We keep getting asked for a small four-wheel inspection robot that patrols outdoor substations and process plants with a camera. The operators want the same gauges, insulators and joints looked at every day without sending someone round. It needs a zoom picture and a thermal one. The lenses should be at least 500 mm up, turn round and round without unwinding, and aim from straight up to straight down in any direction. Plan on 60 robots a year. It's a premium product: reliability sells it, but don't waste money.

The aisles are tight. It has to drive through a 600 mm gap, turn round inside an 800 mm aisle and pass under trays 800 mm up. The ground is gravel, concrete and trench covers with 20 mm lips. It should do 1.5 m/s on the flat, and climb a 15° ramp and stay put there with the power off. Two people lift it into a van, so 55 kg at the very most. It lives outside, so IP54. A round lasts 5 hours at an average draw of 130 W, and our chargers are for 25.2 V lithium packs. It should charge itself at a dock, which we'll build to suit, and also from a cable. Anyone beside it must be able to stop it with one hand, and then push it out of the way.

The software is written around one lidar, so that's fixed: 100 mm across, 78 mm high, with a central 1/4-20 screw and two 4 mm dowel pins 88.9 mm apart in its base. We have our own mills, lathes, printers and paint booth. Outside we have regular suppliers for castings, mouldings, sheet metal, extrusions, plating, springs, rubber and circuit boards.

The designer's answer:

**What the aisle and the ramp ask for**

I budget 45 kg, or 110 N a wheel.
- Ramp: 45 × 9.81 × sin 15° = 114 N, plus about 13 N of rolling drag. On 244 mm tyres that is 127 / 4 × 0.122 = 3.9 N m a wheel.
- Lip: a wheel that lifts itself over 20 mm needs 110 N × 0.067 m = 7.4 N m for a moment.
- Side skid: the two outer wheels carry everything, 221 N each. At a grip of 0.8 each takes 177 N sideways at the floor.
- Energy: 130 W × 5 h = 650 Wh.

**Turning in 800 mm**

1. *All four wheels steer.* Skid steering is simpler. But on a 440 × 364 mm stance, balancing the sideways scrub takes 68 N of each wheel's 88 N of grip as drive. That is 8.3 N m at every wheel on every turn, twice what the ramp needs. Car-type steering can't turn on the spot. With four steered wheels the nose corner sweeps a circle of about 715 mm.

2. *Each steering axis passes through the middle of its tyre.* The wheel then pivots without rolling round an arc. Twisting the tyre takes at most about 88 N × 0.03 m = 2.6 N m.

3. *A hollow strain wave unit, 50 to 1, steers each leg.* It gives 5.4 N m rated and 18 peak, and leaves room for a 10 mm bore tube that takes the wheel's five leads down the axis. A module 1 worm drive of that ratio, with a 50 mm gear and a 16 mm worm, puts its motor 33 mm off the steering axis, so a 50 mm motor reaches out to 58 mm. The pod reaches about 51 mm to each side. Steering works over ±95°. A lug meets hardened 6 mm pins at ±100°, so the leads can't wind up.

**Driving and holding on 15°**

4. *A geared motor sits in a drum inboard of each wheel.* A frameless 70 × 10 motor gives 0.75 N m. One 8 to 1 planetary stage makes that 5.7 N m rated, after losses, and 15 peak. Direct drive would need about 76 mm of the same motor stack, nearly twice the depth of the drum cap.

5. *Two 6906 bearings carry the wheel, not the gears.* In a side skid, 177 N × 0.122 m over their 11 mm spacing is 1.96 kN. The wheel's load adds at most 0.25 kN, which makes 2.2 kN against a static rating of 5 kN.

6. *Spring-applied brakes sit on the motor shafts.* On that side of the gears 1.5 N m is enough: 4 × 1.5 × 8 / 0.122 = 393 N at the tyres, against 114 N. A button on the tail opens them only while it is held, so a stopped robot can be pushed.

**Keeping four wheels on gravel**

7. *Parallel links with a coil-over on the diagonal.* A rigid frame would lift a wheel on uneven ground. A single 88 mm swing arm would tilt the steering axis by 9° at full bump; two equal links keep it upright. Rubber buffers allow 14 mm up and 6 mm down.

8. *A flat 6 mm aluminium plate carries it all.* Bulkheads 10 mm thick stand on it in pairs and hold the link pivots. A welded frame would need machining after welding to bring those pivots true. Dowels in a hole and a slot place each bulkhead. The 4.7 kg pack hangs below in a sheet box, 101 mm off the ground.

**Seeing all round**

9. *A leaning mast.* It stands on the rear bulkheads, where the frame is stiff, and leans 40° forward. That brings the pan axis near the middle. The pan post stands 97 mm high on the mast and lifts the lenses to 645 mm. On a post 40 mm shorter the pods would reach down to 605 − 93 = 512 mm and strike the mast, whose top is at 534, so beside it tilt would have to stop at 30° up and 20° down.

10. *Steppers with worm drives aim the head.* A belt drive would need a brake or constant current to hold its aim. The worm's lead angle is 3.8°, so it holds without either. A tolerance ring in each worm wheel slips at 3 N m, so a hand on the head can't strip the teeth. An 18-way slip ring makes the pan endless.

11. *The lidar stands on its own turned pedestal.* It is fixed to the front bulkheads through a deck, so the printed hood carries none of it. A reamed hole and a slot take its two pins.

**Power, stopping and leads**

12. *The pack is 25.2 V, 30 Ah: 756 Wh.* One two-axis servo drive runs each corner and takes at most 9 A, so the pack gives about 40 A at most, with everything else on. Peak wheel torque is therefore available only at low speed.

13. *The stop button stands upright on the tail,* where a hand can strike it. It opens the contactor, cuts the torque of all the drives and lets the brakes close. The computer stays on.

14. *Leads.* Ten leads reach each corner through a slack loop. A stainless guard covers the wheel's leads under the arm, and a clamp holds them in the leg. The head's cables run up a channel in the mast.

**Making sixty a year**

- Shells, pod covers and wheel faces: printed in ASA and painted. Sixty sets don't pay for moulds, and ASA stands sunlight. Walls are mostly 3 mm, with M3 inserts.
- Legs, arms, links, steering housings, bulkheads, mast and head: milled 6061.
- Drive housings, drum caps, rims, hubs and shafts: turned; the bearing journals of hub and motor shaft are ground.
- Main plate and decks: laser-cut. The plate's dowel holes and slots are milled afterwards for their fit.
- Belly box, lids, rear panel and splash walls: laser-cut and bent sheet.
- Camera sleeves: sawn from extruded box tube.
- Bought: motors, reducers, brakes, bearings, seals, dampers, tyres, cameras, lidar, battery, drives and computer.

**Putting it together**

1. Build the wheel cartridges and steering units on the bench.
2. Dowel and screw the bulkheads to the main plate. Fit links, dampers and decks, then the steered drives.
3. Fit belly box, splash walls, electronics and tray, then the battery and its lids.
4. Fit rear panel, shells, lidar and hatch.
5. Fit the mast, build the head on it and add the camera pods.
6. Bolt on the wheels.

For service, the pack comes out behind the rear lid's four screws. The fuses are reached through the hatch.

**Check against the brief**

- 600 mm gap: met, 462 mm over the pods with the wheels straight.
- Turn inside 800 mm: met, about 715 mm.
- 800 mm headroom: met, 697 mm with the cameras level and 747 mm at the worst tilt.
- Lenses at 500 mm: met, 645 mm when level and 562 mm when looking straight down.
- Endless pan: met, through the slip ring; the joint has no stop.
- Zoom and thermal picture: provided, by a 30 × zoom camera and a 640 × 512 thermal one; sharpness on real gauges and joints to be tested.
- Straight up to straight down in any direction: met, as the pods' lowest point, 645 − 93 = 552 mm, passes over the mast's top at 534. Any extra shake that the tall pan post gives the zoom picture has to be tested. Looking straight down, the lenses see the robot's own roof; the buyer has to say whether seeing the ground beside it is enough.
- 1.5 m/s: met by calculation, 14.7 rad/s × 0.122 m = 1.8 m/s.
- 15° ramp: met by calculation, 5.7 N m rated against 3.9; the brakes hold 3.4 times the pull.
- 20 mm lips: 15 N m peak against 7.4, at a crawl; to be tested.
- Gravel: 4 × 5.7 / 0.122 = 187 N of rated thrust; drag to be tested.
- 55 kg: 45 kg estimated. It could end near 50; to be weighed.
- 5 hours: 756 / 130 = 5.8 h at full rated capacity; to be tested. Charging ends early, at 28.7 V, and cold and age take more. Below 650 / 756 = 86% it falls short, so the capacity at the end of the pack's life has to be worked out with its supplier.
- 25.2 V: met by the pack's nominal voltage. The buyer must confirm that the chargers go up to 28.7 V; one that ends at 25.2 V can't fill it.
- IP54: to be tested. Head, cameras, drums, steering motors and battery box keep splashes out. The shells only shed rain, so what lies under them is cased, potted or lacquered.
- Dock and cable charging, stop by hand: provided.
- Pushing: provided with the wheels straight. Stopped in a turn on the spot, they stand at 50° and drag with 4 × 88 N × sin 50° = 270 N. A quick way to straighten them is still to be designed.
- The given lidar: fits, with its pins 88.9 mm apart.
- Cost: not costed.

Weak spots I accept:
- The steering has no brake, so a hand can turn a leg when the power is off.
- Changing a servo drive means taking off the mast with its head, the shells and the tray.

Weak spots I don't accept, as the robot could hit someone or break a steering unit:
- Detecting people in front: missed. The nose has no near-field sensors. Before release it needs a safety sensor low at the front that detects people and stops the drives in time from the full 1.8 m/s. Its type, its window in the bumper and the stopping distance on wet gravel and down the ramp have to be worked out.
- Detecting people behind: missed. Hatch, roof and mast block part of the lidar's view to the rear. The tail needs the same sensor before release, on a mount that comes off to let the pack out; that mount has to be worked out too. The wheels will hide the flanks from both sensors, so the controller must never drive the robot sideways, and may turn it on the spot only at a crawl; its software still needs both limits.
- A side skid puts 177 N × 0.27 m = 48 N m on the steering reducer's bearing. I expect about 74 N m from that size, to be confirmed with the supplier. A kerb struck at full speed would exceed it, and a larger unit doesn't fit the pod. Before release the shock has to be worked out, and the pod enlarged for a bigger unit or the leg given a part that yields first.

The model doesn't have the two safety sensors, the tail sensor's mount, a quick way to straighten the wheels or the steering units' protection from shocks yet.

design.py (build123d, millimetres) builds the pieces and their assembly, and ends with product, the parts list, where each made piece names the folder of its shop programs. Its other words: bodies: what moves as one, the first standing still; joins: how the copies of a body hold; joints: a tree, each at 0 in the pose drawn; stops: copies that meet at the end of a range; loops: pins that close a linkage; couples: gears, screws, belts and cables; rolls: how it runs on the floor; springs: their two ends; cables: drawn only; order: each copy with the way it comes from, and how far; show: about six seconds of the product at work; along: threaded on before the wire is fixed; yearly: how many are made in a year; spec: the ratings, loads, sizes and flows of such a product; drives: what moves each axis; tools: tool points with their payload. Part 1 of 5:

FILE: design.py
"""Four-wheel-steered inspection robot. x points to its left, y to its rear, z up."""
import math
from functools import cache

from build123d import *


def ring(pcd, count, start=0):
    return [(pcd / 2 * math.cos(a), pcd / 2 * math.sin(a)) for a in (math.radians(start + k * 360 / count) for k in range(count))]


def grid(x, y):
    return [(i * x, j * y) for j in (-1, 1) for i in (1, -1)]


def pairs(*points):
    return [(i * x, y) for x, y in points for i in (1, -1)]


# ---- Standard parts
PITCH = {2.5: 0.45, 3: 0.5, 4: 0.7, 5: 0.8, 6: 1.0}
CLEAR = {2.5: 2.9, 3: 3.4, 4: 4.5, 5: 5.5, 6: 6.6}
COARSE = {3: 3.6}  # ISO 273 coarse, for screws far apart in printed pieces
CAP_HEAD = {2.5: (4.5, 2), 3: (5.5, 2.5), 4: (7, 3), 5: (8.5, 4), 6: (10, 5), 6.35: (9.5, 4.8)}  # ISO 4762: head, key
BUTTON_HEAD = {3: (5.7, 1.65, 2), 4: (7.6, 2.2, 2.5), 5: (9.5, 2.75, 3)}  # ISO 7380: head, height, key
SINK = 2.24  # ISO 10642 head, in diameters
INSERT_D, INSERT_L = 4, 6  # M3 heat-set insert
DOWEL_D, DOWEL_L = 4, 10
DOWEL_SLOT = 5  # the second pin of a wide pair only clocks, in a slot this long
CLINCH = {3: (4.2, 6.3, 1.5), 4: (5.4, 7.9, 2)}  # self-clinching nut: shank, body, height
WASHER = (5.3, 10, 1)  # ISO 7089, M5
SLIP = 0.04  # off a pilot that slides in
BOND = 0.03  # play of a glued seat
PRESS = 0.02  # interference of a pin in its reamed hole
RING_FIT = 0.005  # k5, on the ground journal of a ball bearing
CONE_SCREW, CONE_TIP = 10, 0.75  # ISO 4027 M3: length, and the flat of its 90 degree point
RIB, SQUEEZE = 0.4, 1  # how far the ribs of a plug stand proud, and how far a pad or bead is pressed in
EDGE, BREAK = 0.4, 0.3  # lead-in on turned and on milled pieces
SHEET, BEND_R = 2, 2
GASKET_T, GASKET_GAP = 1.5, 1  # foam, free and fitted

# ---- Chassis
WHEELBASE, TRACK, TYRE_D, TYRE_W = 440, 364, 244, 72
AXLE_Z = TYRE_D / 2
STEER_RANGE, TILT_RANGE, OVERRUN = 95, 90, 5  # the end stops lie so far past the working ranges

# ---- Wheel; places along the axle run outward from the middle of the tyre
TREAD_BLOCKS, TREAD_DEPTH, TREAD_GROOVES = 40, 3, (-19, -6.5, 6.5, 19)
TREAD_CROWN, TYRE_STRETCH = 130, 4
RIM_BORE, RIM_SEAT, RIM_STEP, RIM_LIP, RIM_MOUTH = 144, 160, 172, 184, 164
RIM_IN, DISC_IN, DISC_OUT, LIP_IN, RIM_OUT = -22, 14, 20, 30, 34
HUB_PILOT, HUB_BOLTS = 40, ring(60, 4, 45)
SPOKES = 5
RIM_WINDOW, RIM_WINDOWS = 20, ring(118, SPOKES, -90)
FACE_PEG, PEG_D, BEAD_SCREWS = [(0, -38)], 6, ring(152, SPOKES, 90)
BEAD_T, BEAD_D, BEAD_BORE, BEAD_LUG, BEAD_HOLE, BEAD_LUGS = 3, 170, 142, 14, 6, ring(136, 15, -90)
FACE_FLOOR, FACE_SEAT, FACE_HUB, FACE_OUT, PLUG_D, PLUG_HEAD = 22.5, 17, 28, 37, 22, 27
CHANNEL_HALF, PRONG, FORK_ROOT, DISH_FLOOR, DISH_RIM = 18, 5.5, 53, 25, 48

# ---- Wheel drive
DRUM_END, DRUM_STEP, DRUM_SEAT, LEG_IN, LEG_OUT = -102, -88, -79, -61, -41
DRUM_D, EYE_D, DRUM_WALL, DRUM_ROOM, DRUM_LOBE = 110, 118, 2.5, 104, 12
DRUM_SCREWS = ring(106, 4, 45)
DRIVE_D, DRIVE_NOSE, DRIVE_FLANGE, DRIVE_NECK = 84, 60, -34, -8
BOLT_RELIEF = (53, 1)  # the nose steps back from the tips of the wheel bolts: diameter, depth
WHEEL_MOTOR = dict(d=70, stack=10, length=20, gap_d=51, bore=40, rim=2)  # frameless 70 x 10
WHEEL_STATOR = -42
WHEEL_RATIO, GEAR_D, GEAR_PLATE, GEAR_IN, GEAR_OUT = 8, 66, -34, -31, -22
SUN_D, SUN_SHANK, CARRIER_D = 7.5, 12, 40  # the sun is cut on a shank, whose press fit in the motor shaft holds ten times the peak torque
GEAR_SCREWS, CARRIER_SCREWS, CARRIER_DOWELS, CARRIER_PILOT = ring(60, 4, 45), ring(18, 4), ring(18, 2, 45), 10
HUB_BEARING, HUB_BEARINGS = (30, 47, 9), (-17, -6)  # 6906
HUB_SHOULDER, HUB_SPACER = HUB_BEARINGS[1] + HUB_BEARING[2], HUB_BEARINGS[1] - HUB_BEARINGS[0] - HUB_BEARING[2]
HUB_SEAL, HUB_SEAL_AT, HUB_FLANGE, HUB_D, HUB_RECESS, HUB_FLOOR, HUB_BORE = (40, 50, 4), 3.5, 8, 74, 28, 8, -9
MOTOR_BEARING, MOTOR_BEARINGS, BEARING_BOSS = (8, 19, 6), (-62.5, -40), 26  # 698
MOTOR_SPRING = (15.3, 18.6, 0.25, 1)  # wave washer: bore, outside, sheet, working height
END_PLATE, END_SCREWS = -65, ring(77, 4, 45)
LEAD_NOTCH, WHEEL_PLUG, WHEEL_PLUG_AT = (12, 8), (14, 9, 24), 34.5
BRAKE_D, BRAKE_L, BRAKE_BORE, BRAKE_SCREWS, BRAKE_KEY = 56, 25, 8, ring(48, 3, 90), (2, 10)  # four hold three times the pull of a 15 degree slope
SHAFT_END = -96

# ---- Encoder, the same on all ten axes
# In the head the steppers' count aims the cameras (0.002 degrees a step); the encoders give the start and show a slipped clutch.
# Each also feels the other axis's magnet, so both are mapped against that count over pan and tilt when the head is built.
BOARD_T = 1.6
ENCODER_SIZE, ENCODER_HOLES, BRAKE_PLUG = (42, 19), pairs((17, -4.5)), 9.5
STEER_MAGNET_D, WHEEL_MAGNET_D, HEAD_MAGNET_D, MAGNET_T, MAGNET_GAP = 18, 25, 28, 3, 1
STEER_ENCODER_OFF, WHEEL_ENCODER_OFF, HEAD_ENCODER_OFF = (d / 2 + MAGNET_GAP + ENCODER_SIZE[1] / 2 for d in (STEER_MAGNET_D, WHEEL_MAGNET_D, HEAD_MAGNET_D))
STEER_POSTS, WHEEL_POSTS = [(STEER_ENCODER_OFF - y, x) for x, y in ENCODER_HOLES], [(x, y - WHEEL_ENCODER_OFF) for x, y in ENCODER_HOLES]
LONG_POST, SHORT_POST, TILT_POST = 30, 5, 10

# ---- Leg and steering arm
ARM_Z, ARM_T, ARM_R, LEG_W, LEG_FLARE = 249, 12, 26, 50, 82
LEG_TOP = ARM_Z - AXLE_Z
LEG_CHANNEL, LEG_WEB = 22, 8
ARM_SCREWS, ARM_DOWELS = [((LEG_IN + LEG_OUT) / 2, y) for y in (-18, 18)], [(LEG_OUT - LEG_WEB / 2, y) for y in (-9.5, 9.5)]
ARM_DOWEL_DEPTH = DOWEL_L / 2 + 1  # of the slot for the second dowel
ARM_SLOT, ARM_SLOT_DEPTH, ARM_SEAT, ARM_RECESS, ARM_RELIEF, ARM_COUNTERBORE = 10, 8, 7, 0.8, 20, (11, 6)
GUARD, GUARD_T, GUARD_SCREWS = [(10, 8, 4), (-26, 8, 4), (-30, 14, 4), (LEG_OUT + 1, 14, 4)], 1, [(-34, -9.5), (-34, 9.5)]  # half of the plate under the cable slot
CLAMP_AT, CLAMP_SIZE, CLAMP_HOLES, CLAMP_SLOT = 76, (21.6, 20, 8), grid(7.5, 5.5), (7.4, 5.2)  # the slot squeezes its two layers of leads by 0.4

# ---- Steering unit
STEER_RATIO, STEER_OUT = 50, 264  # hollow strain wave unit, size 14
SW_D, SW_FLANGE, SW_BODY, SW_DEPTH, SW_NOSE, SW_L, SW_BORE, SW_SHAFT, SW_OUT_D, SW_IN_D = 74, 7, 54, 26, 19, 52.5, 14, 18, 45, 27
SW_SCREWS, SW_IN_SCREWS = ring(64, 8, 22.5), ring(20.5, 3)
SW_OUT_SCREWS = [p for p in ring(34, 8) if abs(p[1]) > 1]
STEER_SEAT = STEER_OUT + SW_NOSE
STEER_IN = SW_L - SW_NOSE - 1  # this height and those of the motor and its housing stand on the reducer's seat
STEER_MOTOR = dict(d=50, stack=8, length=16, gap_d=35, bore=26, rim=1.6)  # frameless 50 x 8
STEER_STATOR, STEER_ROOF, STEER_TOP, STEER_EAR = 35.5, 51, 53, 10
STEER_LEADS, STEER_LEAD_HOLE, SLEEVE_L = (-19.5, 0), 8, 13
STEER_WIRES = [(-2, 0, 1.5), (-0.8, -2.1, 1.5), (-0.8, 2.1, 1.5), (1.3, 0, 2.5)]  # three phases and the Hall lead in their seal: x, y, diameter
TUBE_D, TUBE_BORE, TUBE_FOOT, TUBE_TOP, TUBE_KEY = 12, 10, ARM_Z + ARM_SLOT_DEPTH, 345, (2, 2.5)  # the hole for its set screw: diameter, height
TUBE_BEARING, TUBE_BOSS, TUBE_BOSS_TOP = (12, 18, 4), 24, STEER_TOP + 3  # 6701
TIE_AT, TIE_SCREW, TIE_Z, TIE_D, TIE_FOOT = -32, 10, 346.5, 10.2, 3

# ---- Steering stop, so that the wheel's leads can't be wound up
STEER_LIMIT = STEER_RANGE + OVERRUN
LIMIT_PIN_D, LIMIT_PIN_L, LIMIT_PIN_PROUD, LIMIT_PIN_CIRCLE, LIMIT_PIN_ANGLE = 6, 20, 9, 64, 145  # ISO 8734; the angle runs from outboard
LIMIT_PINS = [p for side in (1, -1) for p in ring(LIMIT_PIN_CIRCLE, 1, side * LIMIT_PIN_ANGLE)]
LIMIT_RING_D, LIMIT_RING_BORE, LIMIT_RING_T, LIMIT_LUG, LIMIT_SEAT, LIMIT_COUNTERBORE = 73, SW_BODY + 0.2, 5, 9, 2, 6.5

# ---- Suspension
LOWER_Z, UPPER_Z, INNER_X, LINK_L = 272, 328, 40, 88
LINK_IN = INNER_X - TRACK / 2  # from the steering axis
LINK_OUT = LINK_IN + LINK_L
FORK_GAP, FORK_T, LUG_R, FORK_LEAD = 50, 10, 8, 1
LINK_T, LINK_W, LINK_WEB, LINK_WINDOW, LINK_BOSS = 15, 47.8, 10, 28, 9
PIN_D, BUSH_D, BUSH_L, BUSH_FLANGE = 8, 10, 9.5, 15
EYE_OD, EYE_W = 13, 10
DAMPER_L = math.hypot(LINK_L, UPPER_Z - LOWER_Z)
DAMPER_LEAN = math.degrees(math.atan2(UPPER_Z - LOWER_Z, LINK_L))
DAMPER_D, DAMPER_NUT, NUT_T, DAMPER_END, DAMPER_ROD = 18, 18, 7, 62, 6
DAMPER_OPEN, DAMPER_STROKE, DAMPER_PISTON = 110, 16, 38  # the buffers keep its eyes between 96.7 and 107.6 apart
SPRING_D, SPRING_WIRE, SPRING_COILS, SPRING_FITTED, SPRING_FREE = 26, 3.5, 5.5, 58, 62.5
BUFFER_D, BUFFER_H = 10, 4

# ---- Frame
PLATE_Z, PLATE_T, DECK_Z, DECK_T = 251, 6, 347, 4
PLATE_TOP, DECK_TOP = PLATE_Z + PLATE_T, DECK_Z + DECK_T
PLATE_EDGE = [(55, -285, 6), (55, -258, 8), (91, -240, 8), (91, -165, 20), (152, -90, 10), (152, 90, 10), (91, 165, 20), (91, 305, 6)]
AXLES = (-WHEELBASE / 2, WHEELBASE / 2)
BULKHEAD_W, BULKHEAD_WINDOW, BULKHEAD_SCREW = 100, (36, 64), 27
BULKHEAD_Y = (FORK_GAP + FORK_T) / 2
BULKHEAD_DOWEL = 42
TOWER_SCREWS, TOWER_DOWELS = grid(BULKHEAD_SCREW, BULKHEAD_Y), [(x, y + axle) for axle in AXLES for x, y in grid(BULKHEAD_DOWEL, BULKHEAD_Y)]
TOWER_HOLES, TOWER_SLOTS = TOWER_DOWELS[::2], TOWER_DOWELS[1::2]  # each bulkhead stands in a hole on the left and a slot on the right
DECK_EDGE, DECK_HOLE = [(52, -40, 5), (91, -14, 6), (91, 14, 6), (52, 40, 5)], 18
DECK_SCREWS = grid(15.5, 11)  # the same for the mast and the lidar pedestal
PLATE_WINDOWS = [(0, AXLES[0], 44, 42), (0, AXLES[1], 44, 42)]
SHELL_SCREW_X, PANEL_FEET, TAIL_FOOT = 143, (-55, 5), 62
SHELL_SCREWS = pairs(*[(SHELL_SCREW_X, y) for y in (*PANEL_FEET, TAIL_FOOT)])
BUMPER_SCREWS = pairs((40, -273))
REAR_Y, REAR_W, REAR_TOP, REAR_FLANGE = 304, 170, 331, 21
REAR_FEET, REAR_SCREWS = pairs((30, 290)), pairs((72, 318))
DOCK_EYE_AT, POWER_AT, RELEASE_AT, CHARGE_Z, DOCK_EYE_HOLE, POWER_HOLE = (54, 296), (-54, 310), (-54, 279), 290, 22.3, 19.2
CHARGE_SIZE, CONTACT_SIZE, CONTACT_X, CONTACT_HOLE = (60, 30, 26), (16, 24), 17, 10
CHARGE_SCREWS = [(0, -8), (0, 8)]

# ---- Belly box
BOX_W, BOX_L, BOX_Z, BOX_FLANGE, LID_LAP = 156, 228, 101, 20, 28
BOX_SCREWS, BOX_TOP = grid(BOX_W / 2 + 12, 65), PLATE_Z
LID_SCREWS = [(y, z) for y in (16 - BOX_L / 2, BOX_L / 2 - 16) for z in (118, 232)]
SOCKET_Y, SOCKET_Z, SOCKET_PITCH = 7, 184, 24
SOCKETS, SOCKET_HOLE = [(y, SOCKET_Z) for y in (SOCKET_Y - SOCKET_PITCH, SOCKET_Y, SOCKET_Y + SOCKET_PITCH)], 16.2
SOCKET_PLATE, SOCKET_ROOM, SOCKET_WALL, SOCKET_SEAT = (100, 36, 12), (76, 28), 3, 4
SOCKET_SCREWS = [(SOCKET_Y + y, SOCKET_Z) for y in (-44, 44)]
SOCKET_LEADS, BATTERY_LEADS, LEAD_HOLE, SOCKET_WIRES = (-36, 0), pairs((14, 95)), 14, grid(2, 2)  # sealed ways through the main plate
BATTERY, CRADLE_T, CRADLE_Y = (122, 210, 100), 12, 72
PACK_PLUG, PACK_PLUG_AT, PACK_PLUG_NOSE, CRADLE_NOTCH = (37, 48, 16), 39, 15, 70  # each half of the pack's connector
BATTERY_Z = BOX_Z + SHEET + 10

# ---- Electronics bay
SERVO_SIZE, SERVO_AT, SERVO_HOLES = (64, 96, 26), grid(72, 62), [(0, -43), (0, 43)]
CONTACTOR_SIZE, CONTACTOR_AT, CONTACTOR_HOLES = (64, 40, 40), (0, -48), pairs((27, 0))
FUSE_SIZE, FUSE_AT, FUSE_HOLES = (50, 70, 28), (0, 30), [(0, -30), (0, 30)]
MINUS_BAR = pairs((20, -22), (20, -17))  # its terminals for the four drives, on top of the fuse block
CONVERTER_SIZE, CONVERTER_AT, CONVERTER_HOLES = (96, 50, 24), (0, -140), pairs((43, 0))
DIODE_SIZE, DIODE_AT, DIODE_HOLES = (60, 18, 12), (0, 270), pairs((25, 0))
FOOT_T, PORT, PORT_Z, PORT_X = 2, (16, 8, 9), 13, 14
TRAY_POST, TRAY_SIZE, TRAY_POSTS = 60, (250, 236), grid(116, 80)
TRAY_Z = PLATE_TOP + TRAY_POST
TRAY_WINDOWS = [(0, 19, 136, 26), (0, 56, 52, 80)]  # for the cables, and for a hand that reaches the fuses from the hatch
COMPUTER_SIZE, COMPUTER_AT, COMPUTER_HOLES = (170, 105, 48), (0, -62), grid(80, 38)
COMPUTER_PORTS = (-48, -24, 0, 24, 46, 64)
ROUTER_SIZE, ROUTER_AT, ROUTER_HOLES = (76, 76, 24), (-68, 72), [(0, -33), (0, 33)]
CONTROL_SIZE, CONTROL_AT, CONTROL_HOLES, BOARD_POST = (84, 76), (70, 73), grid(37, 33), 8
CONTROL_PLUGS = {name: (x, y) for y, row in ((-31, ("supply", "coil", "bus", "computer")), (31, ("stop", "power", "light", "head"))) for x, name in zip((-24, -8, 8, 24), row)}
CONTROL_PLUGS["converter"] = (33, -4)

SPLASH_Y, SPLASH_X, SPLASH_WING, SPLASH_BEND, SPLASH_FOOT = 169, 86, 86, 51, 15
SPLASH_TOP, WING_TOP = [(0, 398), (68, 396), (SPLASH_X - 6, 389)], [(6, 389), (20, 377), (55, 350), (SPLASH_WING, 310)]  # along the wall, z
SPLASH_SCREWS, SPLASH_HOLES, WING_HOLE, GROMMET = pairs((66, 178)), (296, 363), (24, 275), (16, 22, 28)
AIR_AT, AIR_HOLE, FAN_SIZE, FILTER_SIZE, FAN_SCREWS = (38, 340), 38, (40, 10), (44, 4), grid(16, 16)  # air enters by the front wall and leaves by the rear one

# ---- Shell
WALL, SEAM, BELT_Z = 3, 0.6, 266
ROOF_Z, ROOF_FRONT, ROOF_BACK, PEAK_Y, SEAM_Y = 419, -102, 100, 160, 17
# y, crown z, ridge x and z, shoulder x and z, flank's bulge x, belt x, blend
BODY_ROWS = [
    [(-362, 342, 76, 336, 136, 317, 137, 137, 3), (-303, 364, 76, 358, 135, 339, 138, 138, 3), (-220, 392, 75, 387, 123, 367, 140, 146, 3),
     (-155, 409, 73, 406, 112, 391, 150, 162, 4), (ROOF_FRONT, ROOF_Z, 73, ROOF_Z, 104, 405, 156, 172, 4)],
    [(ROOF_FRONT, ROOF_Z, 73, ROOF_Z, 104, 405, 156, 172, 4), (-35, ROOF_Z, 73, ROOF_Z, 99, 408, 157, 175, 4),
     (35, ROOF_Z, 73, ROOF_Z, 97, 408, 157, 175, 5), (ROOF_BACK, ROOF_Z, 73, ROOF_Z, 97, 405, 153, 173, 7)],
    [(ROOF_BACK, ROOF_Z, 73, ROOF_Z, 97, 405, 153, 173, 7), (130, 423, 61, 423, 92, 405, 147, 166, 9), (PEAK_Y, 429, 50, 429, 88, 402, 141, 155, 10)],
    [(PEAK_Y, 429, 50, 429, 88, 402, 141, 155, 10), (215, 405, 52, 403, 100, 378, 138, 142, 11),
     (275, 377, 56, 374, 116, 354, 134, 135, 9), (340, 346, 60, 344, 128, 332, 131, 131, 4)],
]
NOSE_PLAN = [(0, -354), (76, -349, 6), (135, -303, 6)]
TAIL_PLAN = [(0, 331), (105, 330, 8), (130, 316, 6)]
BUMPER_PLAN = [(0, -342), (70, -337, 6), (124, -294, 6)]
BUMPER_Z, LENS_Z, HOOD_Z, NOSE_END = 262, 315, 326, -283
NOSE_SCREWS, NOSE_SEAT = pairs((66, -326), (113, -292)), 307
ARCH_Z, ARCH_CORNER = 354, [(134, -270), (122, -261), (126, -253), (134, -244)]  # the corner is blunted
PANEL_TOP = [(-208, ARCH_Z), (-208, 365), (-155, 386), (-108, 400), (-35, 403), (SEAM_Y, 404)]
SEAM_PLAN = [(126, -190), (114.4, -160), (106.4, -108), (101.2, -35), (98.4, 38), (126, 38)]
PANEL_BACK = [(38, 404), (87, 347), (27, BELT_Z)]
PANEL_FRONT = [(-77, BELT_Z), (-146, 314), (-172, ARCH_Z)]
REAR_ARCH = [(92, BELT_Z), (158, 338), (188, ARCH_Z), (264, ARCH_Z), (286, REAR_TOP)]
PANEL_SINK, PANEL_GROOVE, RIDGE = 0.5, (7, 3.2), [(76, -312), (74, -200), (73, ROOF_FRONT), (72, SEAM_Y - 2)]
SILL_Z, SILL_TOP, SILL_FOOT = 222, (175, -77, 92), (152, -125, 128)  # half width, front and rear end
FENDER_X, FENDER_SCREWS, FENDER_LUG = 156, [(-104, 273), (-120, 272), (-114, 262)], 8
FENDER_TAB, FENDER_BRIDGE = [(-97, PLATE_TOP), (-97, 292), (-127, 313), (-127, PLATE_TOP)], 5
PANEL_TABS, PANEL_TAB_W, PANEL_TAB_GAP = [(104, -155, 375), (91, -35, 392)], 20, 0.4  # x of the square tip, y of the middle, z of the root
PANEL_BEAD, ARCH_LIP = (3.8, 1.8), (6, 1)  # bead: from the seam, radius; lip: width, height
HATCH_SIZE, HATCH_TOP, HATCH_T, HATCH_HOLE = (134, 192), (104, 158), 8, (104, 156)
HATCH_FOAM, HATCH_GAP, HATCH_SEAT = (5, 3), 2, 2
HATCH_SCREWS, LAP_SCREWS, LAP_Z = pairs((30, 87)), pairs((44, 26)), 410
LIDAR_Y, LIDAR_D, LIDAR_Z, LIDAR_BANDS, LIDAR_DOWELS = -224, 100, 382, (18, 41, 19), pairs((44.45, 0))
LIDAR_DOWEL_DEPTH = DOWEL_L / 2 + 1  # of the hole and the slot in the pedestal
HOOD_SLOPE = 17
ANTENNA_AT, ANTENNA_Z, ANTENNA_D, ANTENNA_L, ANTENNA_HOLE = pairs((53, 219)), 399, 10, 87, 6.5
STOP_Y, STOP_Z, STOP_HOLE, STOP_BOSS, STOP_PANEL = 285, 374, 22.3, 38, 4  # the stop button stands upright behind the mast

# ---- Steering pod
POD_PLAN = [(47, 26), (-3, 49), (-43, 41)]
POD_Z, POD_SPLIT, POD_BAND, POD_EAVE, POD_TOP, POD_WALL, POD_CHAMFER = 268, 320, (312, 327), 340, 356, 2.5, 11
POD_SCREWS, POD_BOSS = [(-8, -40.5), (-8, 40.5)], 7

# ---- Mast
MAST_LEAN, MAST_TOP, MAST_W, MAST_CHAMFER = 40, 534, 44, 9
MAST_FRONT, MAST_BACK, COLLAR_FRONT, COLLAR_Z, MAST_FOOT = 74, 134, 43, 496, (196, 248)
MAST_CHANNEL, MAST_WALL, MAST_STEP, MAST_SLOT = 18, 9, 108, 16
COVER_SCREWS, COVER_SEAT = pairs((15.5, 470)), 4  # x and z on the back of the mast
COVER_FRONT, COVER_BACK, COVER_HEEL, COVER_FLARE = 86, 154, (330, 358), (190, 31)

# ---- Head
PAN_Y, TILT_Y, TILT_Z = 80, 104, 645  # so high that the pods pass over the mast at any tilt
PAN_RING, PAN_RING_T, PAN_SPIGOT, PAN_SCREWS = 68, 12, 24, grid(15.5, 17)
HEAD_SHAFT, PAN_BORE, TILT_BORE, TILT_COLLAR = 20, 12.5, 14, 24
HEAD_BEARING, PAN_SEAL, BEARING_FLANGE = (20, 32, 7), (25, 35, 4), (35, 1.5)  # 6804
HEAD_Z, LID_Z, HEAD_TOP, HEAD_W, HEAD_FRONT, HEAD_BACK, HEAD_CHAMFER, LID_CHAMFER = 591, 689, 697, 98, 11, 181, 11, 6
HEAD_Y = (HEAD_FRONT + HEAD_BACK) / 2
HEAD_ROOM, HEAD_ROOM_R, HEAD_FLOOR = (82, 162), 12, 597
LID_LUGS, LID_RIB, LID_SPIGOT, LID_SCREW_Z = {1: (158,), -1: (40, 158)}, (10, 9, 20), 2, 684  # on each side, where the upright pods leave the screws free
CARTRIDGE_Z, CARTRIDGE_D, CARTRIDGE_BODY, CARTRIDGE_SCREWS = 587, 66, 46, ring(56, 4, 45)
PAN_BEARINGS, PAN_WORM_Z, PAN_TOP = (591.5, 601), 615.5, 631
PAN_SPRING = (20.3, 24, 0.5, 1.5)  # a wave washer preloads the pair back to back
PAN_SPACER = PAN_BEARINGS[1] - PAN_BEARINGS[0] - HEAD_BEARING[2] - 0.1  # short of the shoulder between the outer rings: it bears only while the worm wheel is pressed on
MODULE, WORM_TEETH, WORM_D, WORM_L, WORM_BACKLASH = 0.8, 50, 12, 16, 0.04
WORM_CENTRES = (MODULE * WORM_TEETH + WORM_D) / 2
WORM_LEAD = math.pi * MODULE
WORM_ANGLE = math.degrees(math.atan(MODULE / WORM_D))
WHEEL_PITCH = MODULE * WORM_TEETH / 2 / math.cos(math.radians(WORM_ANGLE))
WHEEL_SHIFT = (WORM_CENTRES - WORM_D / 2 - WHEEL_PITCH) / MODULE
WHEEL_FACE, WHEEL_HUB, WHEEL_NOSE = 8, (28, 4.5), (23.5, 2)
CLUTCH = (22, 8)  # a tolerance ring in each worm wheel slips at 3 N m, so that a hand on the head can't strip the worm
CIRCLIP, SHIM_T, SHIM_Z = (19, 1.3, 1.2), 1, PAN_WORM_Z + WHEEL_FACE / 2 + WHEEL_HUB[1]  # DIN 471: groove, its width, ring
WORM_BEARING, WORM_POST, WORM_HUB, WORM_CLIP = (5, 11, 5), (-22, -17), (12, 21), (4, 0.75)  # 685; DIN 6799
STEPPER_W, STEPPER_L, STEPPER_PILOT, STEPPER_SHAFT, STEPPER_SCREWS = 28, 51, 22, (5, 20), grid(11.5, 11.5)  # NEMA 11
BRACKET_PLATE, BRACKET_W, BRACKET_BASE, BRACKET_SCREWS, WORM_WAY = (22, 26), 16, 6.5, (-10, 12), 15
BRACKET_SHIM, BRACKET_HOLE, BRACKET_SINK = 0.5, 5, (9.5, 3)  # each mesh is set by peeling the shim and by sliding the bracket in its wide holes
BRACKET_H = HEAD_ROOM[0] / 2 - WORM_CENTRES - BRACKET_SHIM
HEAD_BOARD_SIZE, HEAD_BOARD_AT, HEAD_BOARD_HOLES = (46, 58), (15, 143), grid(19, 25)
HEAD_PLUGS = {"supply": (-7, -25), "pan encoder": (7, -25), "tilt encoder": (-19, -14), "pan motor": (-7, 25), "tilt motor": (7, 25)}
VENT_Z, VENT_D, SLIP_RING_L = 625, 8, 30
CAMERA_X, CAMERA_W, CAMERA_H, CAMERA_R, CAMERA_WALL = 95, 80, 94, 14, 3
VISOR_Y, CAMERA_FRONT, NOSE_BACK, SLEEVE_END, CAMERA_END = -91, -83, -22, 71, 78  # from the tilt axis
SLEEVE_CUT = [(VISOR_Y, 41), (-76, 39, 8), (-36, 4, 8), (-36, -23, 8), (-68, -CAMERA_H / 2)]
NOSE_WALL, NOSE_FRONT, NOSE_CORNER, WINDOW_D, WINDOW_T, APERTURE = 3, 5, 9, 54, 2.5, 48
BACK_SPIGOT, BACK_POCKET = 9, (0, 13, 54, 42)
SLEEVE_SCREWS = [(y, z) for y in (NOSE_BACK - 6, SLEEVE_END - BACK_SPIGOT / 2) for z in (-24, 24)]
TILT_FLANGE_D, TILT_SPIGOT, TILT_SCREWS = 50, 26, ring(39, 4, 45)
TILT_PIN_D, TILT_PIN_L, TILT_PIN_R, TILT_PIN_IN, TILT_GROOVE = 3, 8, 21.5, 2.5, (4, 3.5)  # end stop: a pin in each flange runs in a groove of the wall, so wide and deep
TILT_END = CAMERA_X - CAMERA_W / 2 + CAMERA_WALL
TILT_SET = CAMERA_X - CAMERA_W / 2 - 2.75
TILT_SEAT, TILT_SLOT, TILT_FLOAT = 2.6, (-6, 26, 9), 0.1
TILT_SHOULDERS = (TILT_POST + 4 - HEAD_ROOM[0] / 2, WORM_CENTRES - WHEEL_FACE / 2 - WHEEL_HUB[1])  # for the magnet and for the worm wheel
TILT_SPACER = HEAD_W / 2 - HEAD_BEARING[2] - WORM_CENTRES - WHEEL_FACE / 2 - WHEEL_NOSE[1]
CARRIER_W, CARRIER_Z, CARRIER_FRONT, CARRIER_TOP, CARRIER_T, CARRIER_FOOT = 36, -30, -52, -10, 8, 10
CAMERA_PLUG, CAMERA_PLUG_AT = [(6, 6), (8, 16), (6, 22)], 26
CARRIER_BACK_SCREWS, CAMERA_SCREWS = pairs((12, -17)), [(0, -42), (0, -2)]


# ======================================================================== sketches and holes
UP, DOWN = (Align.CENTER, Align.CENTER, Align.MIN), (Align.CENTER, Align.CENTER, Align.MAX)


def outline(points):
    """A face through corners (x, y) or (x, y, radius)."""
    corners, runs = [Vector(*p[:2]) for p in points], []
    for k, p in enumerate(points):
        here = corners[k]
        back, ahead = ((corners[j % len(points)] - here).normalized() for j in (k - 1, k + 1))
        half = math.radians(back.get_angle(ahead)) / 2
        if len(p) > 2 and p[2]:
            cut = p[2] / math.tan(half)
            runs.append([here + back * cut, here + (back + ahead).normalized() * p[2] * (1 / math.sin(half) - 1), here + ahead * cut])
        else:
            runs.append([here])
    edges = []
    for run, following in zip(runs, runs[1:] + runs[:1]):
        edges += [Edge.make_three_point_arc(*run)] if len(run) == 3 else []
        edges.append(Edge.make_line(run[-1], following[0]))
    face = Face(Wire(edges))
    return face if face.normal_at().Z > 0 else -face


def both_sides(half):
    """The corners of the left half, followed by their mirror images."""
    return [*half, *[(-p[0], *p[1:]) for p in reversed(half) if p[0]]]


def inset(points, by, closed=True):
    """The corners of an anticlockwise outline, moved inward."""
    corners, out = [Vector(*p[:2]) for p in points], []
    for k, p in enumerate(points):
        sides = [(j - 1, j % len(points)) for j in (k, k + 1) if closed or 0 < j < len(points)]
        normals = [Vector(0, 0, 1).cross(corners[b] - corners[a]).normalized() for a, b in sides]
        moved = corners[k] + (normals[0] + normals[-1]) * (by / (1 + normals[0].dot(normals[-1])))
        out.append((moved.X, moved.Y, *p[2:]))
    return out


def folded(line):
    """The section of a bent sheet about its middle line."""
    turns = [0, *[math.copysign(1, (b[0] - a[0]) * (c[1] - b[1]) - (b[1] - a[1]) * (c[0] - b[0])) for a, b, c in zip(line, line[1:], line[2:])], 0]
    left, right = ([(*p, t and BEND_R + SHEET * (t != side)) for p, t in zip(inset(line, side * SHEET / 2, False), turns)] for side in (1, -1))
    return outline(right + left[::-1])


def turned(start, outside, inside=(), edge=EDGE):
    """The half section of a turned piece from (diameter, end) steps outside and inside, with a lead-in on each outer edge."""
    def steps(sizes):
        return [p for (d, end), begin in zip(sizes, [start, *[z for _, z in sizes]]) for p in ((d / 2, begin), (d / 2, end))]
    corners, out = [Vector(p) for p in steps(outside) + steps(inside or [(0, outside[-1][1])])[::-1]], []
    for k, here in enumerate(corners):
        back, ahead = corners[k - 1] - here, corners[(k + 1) % len(corners)] - here
        size = min(edge, 0.4 * back.length, 0.4 * ahead.length)
        convex = size and ahead.cross(back).Z > 0 and here.X > 0
        out += [here + back.normalized() * size, here + ahead.normalized() * size] if convex else [here]
    return Plane.XZ * outline([(p.X, p.Y) for p in out])


def level(z, points):
    return Plane.XY.offset(z) * outline(points)


def side_view(points, x=0):
    return Plane.YZ.offset(x) * outline(points)


def aim(point, way):
    return Location(Plane(origin=point, z_dir=way))


def down(points, z):
    """Places on a face that looks up: holes and shanks go down from them."""
    return [Pos(x, y, z) for x, y in points]


def up(points, z):
    return [Pos(x, y, z) * Rot(180, 0, 0) for x, y in points]


def sideways(points, x):
    """Places (y, z) on the face at x: holes and shanks go toward the middle."""
    return [aim((x, y, z), (math.copysign(1, x), 0, 0)) for y, z in points]


def moved(points, by):
    return [(x + by[0], y + by[1]) for x, y in points]


def drill(places, d, depth):
    with Locations(*places):
        Cylinder(d / 2, depth, align=DOWN, mode=Mode.SUBTRACT)


def bore(places, d, depth):
    """A seat with its lead-in."""
    drill(places, d, depth)
    with Locations(*places):
        Cone(d / 2, d / 2 + BREAK, BREAK, align=DOWN, mode=Mode.SUBTRACT)


def tap(places, size, depth):
    """A blind tapped hole, drilled three pitches deeper than its thread."""
    drill(places, size, depth)
    drill(places, size - PITCH[size], depth + 3 * PITCH[size])


def countersink(places, size, depth):
    drill(places, CLEAR[size], depth)
    with Locations(*places):
        Cone(size / 2, SINK * size / 2, (SINK - 1) * size / 2, align=DOWN, mode=Mode.SUBTRACT)


def post(places, d, length):
    with Locations(*places):
        Cylinder(d / 2, length, align=DOWN)


def slab(x0, x1, y0, y1, z0, z1, mode=Mode.ADD):
    with Locations(((x0 + x1) / 2, (y0 + y1) / 2, (z0 + z1) / 2)):
        return Box(abs(x1 - x0), abs(y1 - y0), abs(z1 - z0), mode=mode)


def window(x, y, width, length, radius):
    return [(x + i * width / 2, y + j * length / 2, radius) for i, j in ((1, -1), (1, 1), (-1, 1), (-1, -1))]


def dowel_slots(points, z, angle=0):
    """Slots at that angle to x, a sliding fit on a dowel across their width."""
    with BuildSketch(Plane.XY.offset(z), mode=Mode.PRIVATE) as slots:
        with Locations(*points):
            SlotOverall(DOWEL_SLOT, DOWEL_D + PRESS, angle)
    return slots.sketch


def insert_holes(places):
    drill(places, INSERT_D, INSERT_L + 3)


# ======================================================================== shell
REACH = 200  # beyond the widest place of the body


def body_section(row, depth):
    """The body's outline across one row, so far under the skin: crown, ridge, bevel, shoulder and flank."""
    y, crown, ridge_x, ridge_z, shoulder_x, shoulder_z, bulge, belt, blend = row
    foot = BELT_Z - 12 - depth
    half = [(belt, foot), (bulge, (shoulder_z + BELT_Z) / 2), (shoulder_x, shoulder_z), (ridge_x, ridge_z), (0, 2 * crown - ridge_z)]
    p = [Vector(x, y, z) for x, z in inset(both_sides(half), depth, False)]
    toward = lambda k, j: p[k] + (p[j] - p[k]).normalized() * blend
    curves = [(p[0], p[1], toward(2, 1)), (toward(2, 1), p[2], toward(2, 3)), (toward(2, 3), toward(3, 2)), (toward(3, 2), p[3], toward(3, 4))]
    curves += [(toward(3, 4), p[4], toward(5, 4)), *[[Vector(-q.X, y, q.Z) for q in c[::-1]] for c in curves[::-1]], (p[8], p[0])]
    return Wire([Edge.make_bezier(*c) for c in curves])


@cache
def body(depth=0.0):
    """The solid body so far under its skin, cut to the plan of nose and tail."""
    lofts = [Solid.make_loft([body_section(row, depth) for row in rows]) for rows in BODY_ROWS]
    nose, tail = NOSE_PLAN[-1], TAIL_PLAN[-1]
    half = [*NOSE_PLAN, (nose[0], NOSE_END + 4), (REACH, NOSE_END + 30), (REACH, tail[1] - 90), (tail[0], tail[1] - 20), *TAIL_PLAN[::-1]]
    plan = Solid.extrude(level(SILL_Z, inset(both_sides(half), depth)), (0, 0, MAST_TOP - SILL_Z))
    return (lofts[0].fuse(*lofts[1:]) & plan).solid()


def across(points, x0=-REACH, x1=REACH):
    """A side view's outline, drawn out across the body."""
    return Solid.extrude(side_view(points, x0), (x1 - x0, 0, 0))


def band(line, start, end, x0=-REACH):
    """A strip to the left of a line of the side view, drawn out across the body."""
    return across([*inset(line, start, False), *inset(line, end, False)[::-1]], x0)


def upright(points, z0, z1):
    return Solid.extrude(level(z0, points), (0, 0, z1 - z0))


def under_roof(places, d, height):
    """Bosses that grow from their faces up into the shell's wall."""
    return [Solid.make_cylinder(d / 2, height, Plane(p.position)) & body(WALL / 2) for p in places]


def shell_foot(y, side):
    """A foot on the main plate with its web to the flank."""
    foot = [(SHELL_SCREW_X - 6, PLATE_TOP), (FENDER_X - 1, PLATE_TOP), (FENDER_X - 1, BELT_Z + 1), (REACH, BELT_Z + 1), (REACH, 305), (SHELL_SCREW_X + 12, 305), (SHELL_SCREW_X - 6, 272)]
    return Solid.extrude(Plane.XZ.offset(-y - 6) * outline([(side * x, z) for x, z in foot]), (0, -12, 0)) & body(WALL - 0.5)


def hatch_opening():
    return upright(window(0, 0, *HATCH_HOLE, 12), ROOF_Z - 2 * WALL, MAST_TOP)


def seam_edge():
    """What squares off the roof's edge above each side panel."""
    # The edge would run out too thin to print
    return [upright([(side * x, y) for x, y in SEAM_PLAN], ARCH_Z + 15, ROOF_Z) for side in (1, -1)]


def make_hood():
    nose, sky = NOSE_PLAN[0][1] - 20, ROOF_Z + 30
    slope = Plane.XY.rotated((HOOD_SLOPE, 0, 0))
    crown = BODY_ROWS[0][2][1] - 2
    with BuildPart() as hood:
        add(body())
        add(body(WALL), mode=Mode.SUBTRACT)
        add(across([(nose, HOOD_Z), (NOSE_END, HOOD_Z), (NOSE_END + 22, ARCH_Z), *PANEL_TOP, (SEAM_Y, sky), (nose, sky)]), mode=Mode.INTERSECT)
        for side in (1, -1):  # a bead along each ridge
            strip = [(side * (x - 1.5), y) for x, y in RIDGE] + [(side * (x + 1.5), y) for x, y in RIDGE[::-1]]
            add((body(-1.2) & upright(strip, HOOD_Z, sky)) - body(WALL / 2))
            add(upright([(side * x, y) for x, y in ARCH_CORNER], HOOD_Z, sky), mode=Mode.SUBTRACT)
        add(seam_edge(), mode=Mode.SUBTRACT)
        rims = [Pos(0, LIDAR_Y, crown + z) * (slope * Face(Wire.make_ellipse(r, r / math.cos(math.radians(HOOD_SLOPE))))) for r, z in ((72, -4), (63, 1), (56, 5), (53, 10))]
        add(Solid.make_loft([rim.outer_wire() for rim in rims]) - body(WALL / 2))  # the blend round the lidar
        drill(down([(0, LIDAR_Y)], sky), LIDAR_D + 2, sky - HOOD_Z)
        add(hatch_opening(), mode=Mode.SUBTRACT)
        add(under_roof(up(NOSE_SCREWS, HOOD_Z), 10, 40))
        insert_holes(up(NOSE_SCREWS, HOOD_Z))
        for x, y in LAP_SCREWS:  # tongues that lie on the tail shell's lugs
            slab(x - math.copysign(6, x), x + math.copysign(6, x), 0, y + 7, LAP_Z, LAP_Z + 4)
            slab(x - math.copysign(6, x), x + math.copysign(16, x), 0, SEAM_Y, LAP_Z, ROOF_Z - 1)
        drill(down(LAP_SCREWS, ROOF_Z), CLEAR[3], 12)
    return hood.part


def tail_inserts():
    return up(REAR_SCREWS, REAR_TOP) + up(pairs((SHELL_SCREW_X, TAIL_FOOT)), PLATE_TOP) + down(HATCH_SCREWS, ROOF_Z) + down(LAP_SCREWS, LAP_Z)


def make_tail_shell():
    tail, sky, front = TAIL_PLAN[0][1] + 20, ROOF_Z + 30, SEAM_Y + SEAM
    with BuildPart() as shell:
        add(body())
        add(body(WALL), mode=Mode.SUBTRACT)
        add((body(-ARCH_LIP[1]) & band(REAR_ARCH[:3], -1, ARCH_LIP[0])) - body(WALL / 2))  # the lip of the wheel arch
        add(across([(front, sky), (front, PANEL_TOP[-1][1]), *PANEL_BACK, *REAR_ARCH, (tail, REAR_TOP), (tail, sky)]), mode=Mode.INTERSECT)
        add(seam_edge(), mode=Mode.SUBTRACT)
        add([shell_foot(TAIL_FOOT, side) for side in (1, -1)])
        add(under_roof(up(REAR_SCREWS, REAR_TOP), 10, 30) + under_roof(up(HATCH_SCREWS, ROOF_Z - 12), 10, 12))
        add(hatch_opening(), mode=Mode.SUBTRACT)
        for x, y in LAP_SCREWS:
            slab(x - math.copysign(6, x), x + math.copysign(18, x), front, y + 7, LAP_Z - 12, LAP_Z)
            slab(x + math.copysign(9, x), x + math.copysign(18, x), front, y + 7, LAP_Z, ROOF_Z - 1)
        add(upright(window(0, 212, MAST_W + 2, 106, 3), DECK_TOP, sky), mode=Mode.SUBTRACT)  # the mast passes through
        add(under_roof(up(ANTENNA_AT, ANTENNA_Z - 5), ANTENNA_D + 7, 15))
        drill(down(ANTENNA_AT, ANTENNA_Z), ANTENNA_HOLE, 12)
        drill(up(ANTENNA_AT, ANTENNA_Z), ANTENNA_D + 1, 12)
        stop = down([(0, STOP_Y)], STOP_Z)
        add(stop[0] * Cylinder(STOP_BOSS / 2, STOP_Z - DECK_TOP, align=DOWN, mode=Mode.PRIVATE) - body(WALL - 0.5))
        post(stop, STOP_BOSS - 1, STOP_PANEL)
        drill(up([(0, STOP_Y)], STOP_Z), STOP_BOSS - 2 * WALL, 10)
        drill(down([(0, STOP_Y)], STOP_Z - STOP_PANEL), STOP_BOSS - 2 * WALL, 20)
        drill(stop, STOP_HOLE, STOP_PANEL)
        insert_holes(tail_inserts())
    return shell.part


def panel_bead():
    """The half-round bead on the floor of the groove's upper run."""
    (offset, radius), floor = PANEL_BEAD, body(PANEL_GROOVE[1])
    corners = [Vector(REACH, y, z) for y, z in inset([PANEL_BACK[1], PANEL_BACK[0], *PANEL_TOP[4:2:-1]], offset, False)]
    stations = [a + (b - a) * share for a, b in zip(corners, corners[1:]) for share in (0.05, 0.15, 0.3, 0.5, 0.7, 0.85, 0.95)]
    centres = [max((p for p, _ in floor.find_intersection_points(Axis(s, (-1, 0, 0)))), key=lambda p: p.X) for s in stations]
    return Solid.make_loft([Wire.make_circle(radius, Plane(p, x_dir=(-1, 0, -1), z_dir=(0, 1, 0))) for p in centres], ruled=True)


def panel_inserts(side):
    return up([(side * SHELL_SCREW_X, y) for y in PANEL_FEET], PLATE_TOP) + sideways(FENDER_SCREWS, side * (FENDER_X - WALL + 0.5))

@cache
def make_left_panel():
    edge = inset([*PANEL_TOP, *PANEL_BACK, *PANEL_FRONT][::-1], 2 * SEAM)
    run_out = tuple(Vector(PANEL_TOP[1]) + (Vector(PANEL_TOP[1]) - Vector(PANEL_TOP[2])).normalized() * 2 * WALL)[:2]  # the groove and its wall run out past the tip
    seam, (width, depth) = [run_out, *PANEL_TOP[2:], *PANEL_BACK, (PANEL_BACK[-1][0] - 6, BELT_Z - 8)][::-1], PANEL_GROOVE
    strip = lambda reach: across([*inset(seam, -2, False), *[(y, z, 9 * (1 < k < 4)) for k, (y, z) in enumerate(inset(seam, reach, False))][::-1]], 0)
    with BuildPart() as panel:
        add(body(PANEL_SINK))
        add(body(PANEL_SINK + WALL), mode=Mode.SUBTRACT)
        add((body(WALL / 2) & strip(width + WALL)) - body(2 * WALL))
        add(strip(width) - body(depth), mode=Mode.SUBTRACT)  # the groove round the panel
        add((body(PANEL_SINK - ARCH_LIP[1]) & band(PANEL_FRONT[::-1], -1, ARCH_LIP[0], 0)) - body(WALL / 2))  # the lip of the wheel arch
        add(across([(y, z, 6 * ((y, z) in edge[2:6])) for y, z in edge], 0), mode=Mode.INTERSECT)
        for x, y, z in PANEL_TABS:  # tabs that tuck behind the hood, a full wall thick to their tips
            add((body(WALL + PANEL_TAB_GAP) & upright(window((x + REACH) / 2, y, REACH - x, PANEL_TAB_W, 0), z, ROOF_Z)) - body(2 * WALL + PANEL_TAB_GAP))
        add([shell_foot(y, 1) for y in PANEL_FEET])
        face, top = FENDER_X - WALL + 0.5, FENDER_TAB[1:3]
        add(across(FENDER_TAB, face - FENDER_LUG, face))  # the sill's fender is screwed to this tab
        add(across([*top, *moved(top, (0, -FENDER_BRIDGE))[::-1]], face - 1) & body(WALL - 0.5))
        insert_holes(panel_inserts(1))
        add(panel_bead())
    return panel.part


def make_right_panel():
    with BuildPart() as panel:
        add(mirror(make_left_panel(), Plane.YZ, mode=Mode.PRIVATE))
    return panel.part


@cache
def make_left_sill():
    (top_x, top_front, top_back), (foot_x, foot_front, foot_back) = SILL_TOP, SILL_FOOT
    top = BELT_Z - SEAM

    def wedge(depth, inner=SHELL_SCREW_X + 6):
        rows = [(top - depth, top_x - 2, top_front, top_back), (top - 9, top_x + 1, top_front - 11, top_back + 7), (SILL_Z + depth, foot_x + 6, foot_front, foot_back)]
        return [level(z, [(inner - depth, front - 6 + depth), (x - 3 - depth, front + depth), (x - depth, 0), (x - 3 - depth, back - depth), (inner - depth, back + 6 - depth)]) for z, x, front, back in rows]
    with BuildPart() as sill:
        loft(wedge(0), ruled=True)
        loft(wedge(WALL), ruled=True, mode=Mode.SUBTRACT)
        slab(0, FENDER_X, -REACH, REACH, PLATE_Z, BELT_Z, Mode.SUBTRACT)  # room for the main plate and the shell's feet
        shelf = [(SHELL_SCREW_X - 7, top_front - 4), (REACH, top_front - 4), (REACH, top_back), (SHELL_SCREW_X - 7, top_back)]
        add(upright(shelf, PLATE_Z - 4, PLATE_Z) & loft(wedge(WALL / 2, SHELL_SCREW_X - 12), ruled=True, mode=Mode.PRIVATE))
        (root, _), (tip_y, tip_z), _ = PANEL_FRONT
        fender = [(root + 14, top), (tip_y + 17, tip_z - 15), (tip_y + 2, tip_z - 17), (tip_y + 2, SILL_Z + 30), (foot_front + 6, SILL_Z + 4)]
        add(across(fender, FENDER_X - WALL + 0.5, FENDER_X + 0.5))
        slab(0, REACH, tip_y + 2, foot_back + 1, SILL_Z, ARCH_Z, Mode.INTERSECT)  # the tip is blunted
        drill(up(SHELL_SCREWS[::2], PLATE_Z - 4), CLEAR[3], 4)
        drill(sideways(FENDER_SCREWS, FENDER_X + 0.5), CLEAR[3], WALL)
    return sill.part


def make_right_sill():
    with BuildPart() as sill:
        add(mirror(make_left_sill(), Plane.YZ, mode=Mode.PRIVATE))
    return sill.part


def nose_outline(plan, end, depth=0.0):
    """The plan of the nose so far under the skin; a room runs out past the open rear."""
    return [(x, y + 2 * depth * (k in (3, 4)), *r) for k, (x, y, *r) in enumerate(inset(both_sides([*plan, (plan[-1][0], end)]), depth))]


def make_bumper():
    with BuildPart() as bumper:
        loft([level(BUMPER_Z, nose_outline(BUMPER_PLAN, NOSE_END + 6)), level(LENS_Z, nose_outline(NOSE_PLAN, NOSE_END))])
        loft([level(BUMPER_Z + WALL, nose_outline(BUMPER_PLAN, NOSE_END + 9, WALL)), level(LENS_Z, nose_outline(NOSE_PLAN, NOSE_END, WALL))], mode=Mode.SUBTRACT)
        slab(-52, 52, PLATE_EDGE[0][1], BUMPER_SCREWS[0][1] + 8, PLATE_TOP, BUMPER_Z + WALL)  # tongue on the main plate
        floor, heel = BUMPER_Z + 1, BUMPER_SCREWS[0][1] + 8
        for x in (-49, 49):  # ribs from the tongue to the front wall
            add(across([(BUMPER_PLAN[1][1] - 0.5, floor), (heel, floor), (heel, floor + 16), (NOSE_PLAN[1][1] + 2, LENS_Z - 10)], x - 2, x + 2))
        post(down(NOSE_SCREWS, LENS_Z), 12, LENS_Z - BUMPER_Z - 1)
        drill(up(NOSE_SCREWS, BUMPER_Z), 7.5, NOSE_SEAT - BUMPER_Z)
        drill(down(NOSE_SCREWS, LENS_Z), COARSE[3], LENS_Z - NOSE_SEAT)
        drill(down(BUMPER_SCREWS, BUMPER_Z + WALL), CLEAR[4], 8)
    return bumper.part


def make_light_lens():
    with BuildPart() as lens:
        extrude(level(LENS_Z, nose_outline(NOSE_PLAN, NOSE_END, 0)), HOOD_Z - LENS_Z)
        extrude(level(LENS_Z + 2, nose_outline(NOSE_PLAN, NOSE_END, WALL)), HOOD_Z - LENS_Z, mode=Mode.SUBTRACT)
        extrude(level(LENS_Z, nose_outline(NOSE_PLAN, NOSE_END, 28)), 2, mode=Mode.SUBTRACT)
        post(down(NOSE_SCREWS, HOOD_Z), 10, HOOD_Z - LENS_Z)
        drill(down(NOSE_SCREWS, HOOD_Z), COARSE[3], HOOD_Z - LENS_Z)
    return lens.part


def make_led_strip():
    with BuildPart() as strip:
        extrude(level(LENS_Z + 2, nose_outline(NOSE_PLAN, NOSE_END - 6, 6)), 10)
        extrude(level(LENS_Z + 2, nose_outline(NOSE_PLAN, NOSE_END, 9)), 10, mode=Mode.SUBTRACT)
    return strip.part


def make_hatch():
    with BuildPart() as hatch:
        loft([level(z, window(0, 0, *size, r)) for z, size, r in ((0, HATCH_SIZE, 22), (2, HATCH_SIZE, 22), (HATCH_T, HATCH_TOP, 14))], ruled=True)
        extrude(level(0, window(0, 0, HATCH_TOP[0] - 8, HATCH_TOP[1] - 8, 10)), HATCH_T - WALL, mode=Mode.SUBTRACT)
        hook, front = -HATCH_GAP - WALL, -HATCH_HOLE[1] / 2
        for x in (-26, 26):  # hooks under the hood's edge, each with a rib that keeps the hatch flat on its gasket
            add(across([(front + 1, 1), (front + 1, hook), (front - 2, hook), (front - 4, hook - 1), (front - 4, hook - 3), (front + 5, hook - 3), (front + 5, 1)], x - 8, x + 8))
            slab(x - WALL / 2, x + WALL / 2, front + 2, -front - 8, hook - 3, HATCH_T - 2)
        post(down(HATCH_SCREWS, 0), 7, HATCH_GAP)  # screws in the rear bevel, on feet that stand on the roof
        drill(up(HATCH_SCREWS, HATCH_SEAT), 7, HATCH_T)
        countersink(down(HATCH_SCREWS, HATCH_SEAT), 3, HATCH_SEAT + HATCH_GAP)
    return hatch.part


def make_hatch_gasket():
    width, thickness = HATCH_FOAM
    with BuildPart() as gasket:
        extrude(outline(window(0, 0, *[size + 2 * width for size in HATCH_HOLE], 12 + width)), thickness)
        extrude(outline(window(0, 0, *HATCH_HOLE, 12)), thickness, mode=Mode.SUBTRACT)
    return gasket.part


def lean(y, z):
    """Where a line of the mast that starts at y on its top has got to at z."""
    return y + (MAST_TOP - z) * math.tan(math.radians(MAST_LEAN)), z


def cover_screws(off=0):
    """The places of the mast cover's screws, so far off the back of the mast."""
    return [Pos(x, *lean(MAST_BACK, z)) * Rot(MAST_LEAN - 90, 0, 0) * Pos(0, 0, off) for x, z in COVER_SCREWS]


def make_mast_cover():
    half, (heel_y, heel_z), (flare_y, flare_x) = MAST_W / 2 + 0.3, COVER_HEEL, COVER_FLARE
    side = [(COVER_FRONT, MAST_TOP), (COVER_BACK, MAST_TOP), (heel_y, heel_z), lean(COVER_FRONT, heel_z)]
    room = [(COVER_FRONT - 10, MAST_TOP - WALL), (COVER_BACK - 1.5, MAST_TOP - WALL), (heel_y - 2, heel_z - 2), lean(COVER_FRONT - 10, heel_z - 2)]
    plan = [(half + WALL, 0), (half + WALL, flare_y - 4), (flare_x, flare_y + 4), (flare_x, heel_y)]
    with BuildPart() as cover:
        add(across(side))
        add(across(room, -half, half), mode=Mode.SUBTRACT)
        with Locations(*cover_screws()):
            Box(15, 12, 40, align=UP)
        add(across(side), mode=Mode.INTERSECT)
        add(upright(both_sides(plan), DECK_TOP, MAST_TOP), mode=Mode.INTERSECT)
        slab(-half, half, 0, MAST_STEP + SEAM, COLLAR_Z, MAST_TOP, Mode.SUBTRACT)
        add(body(-SEAM), mode=Mode.SUBTRACT)
        add(upright(window(0, STOP_Y + STOP_BOSS, STOP_BOSS + 2, 3 * STOP_BOSS + 2, 12), DECK_TOP, MAST_TOP), mode=Mode.SUBTRACT)  # open over the stop button
        drill(cover_screws(40), 7, 40 - COVER_SEAT)
        drill(cover_screws(COVER_SEAT), CLEAR[3], COVER_SEAT)
    return cover.part


def pod_outline(depth, top=0.0):
    """The pod's plan so far under its skin; a room runs out past the open inboard end."""
    half = [(x, y, 3) for x, y in POD_PLAN[:-1]] + [POD_PLAN[-1]]
    corners = inset(half + [(p[0], -p[1], *p[2:]) for p in half[::-1]], depth + top)
    return [(POD_PLAN[-1][0] - max(depth, 0), y) if k in (2, 3) else (x, y, *r) for k, (x, y, *r) in enumerate(corners)]
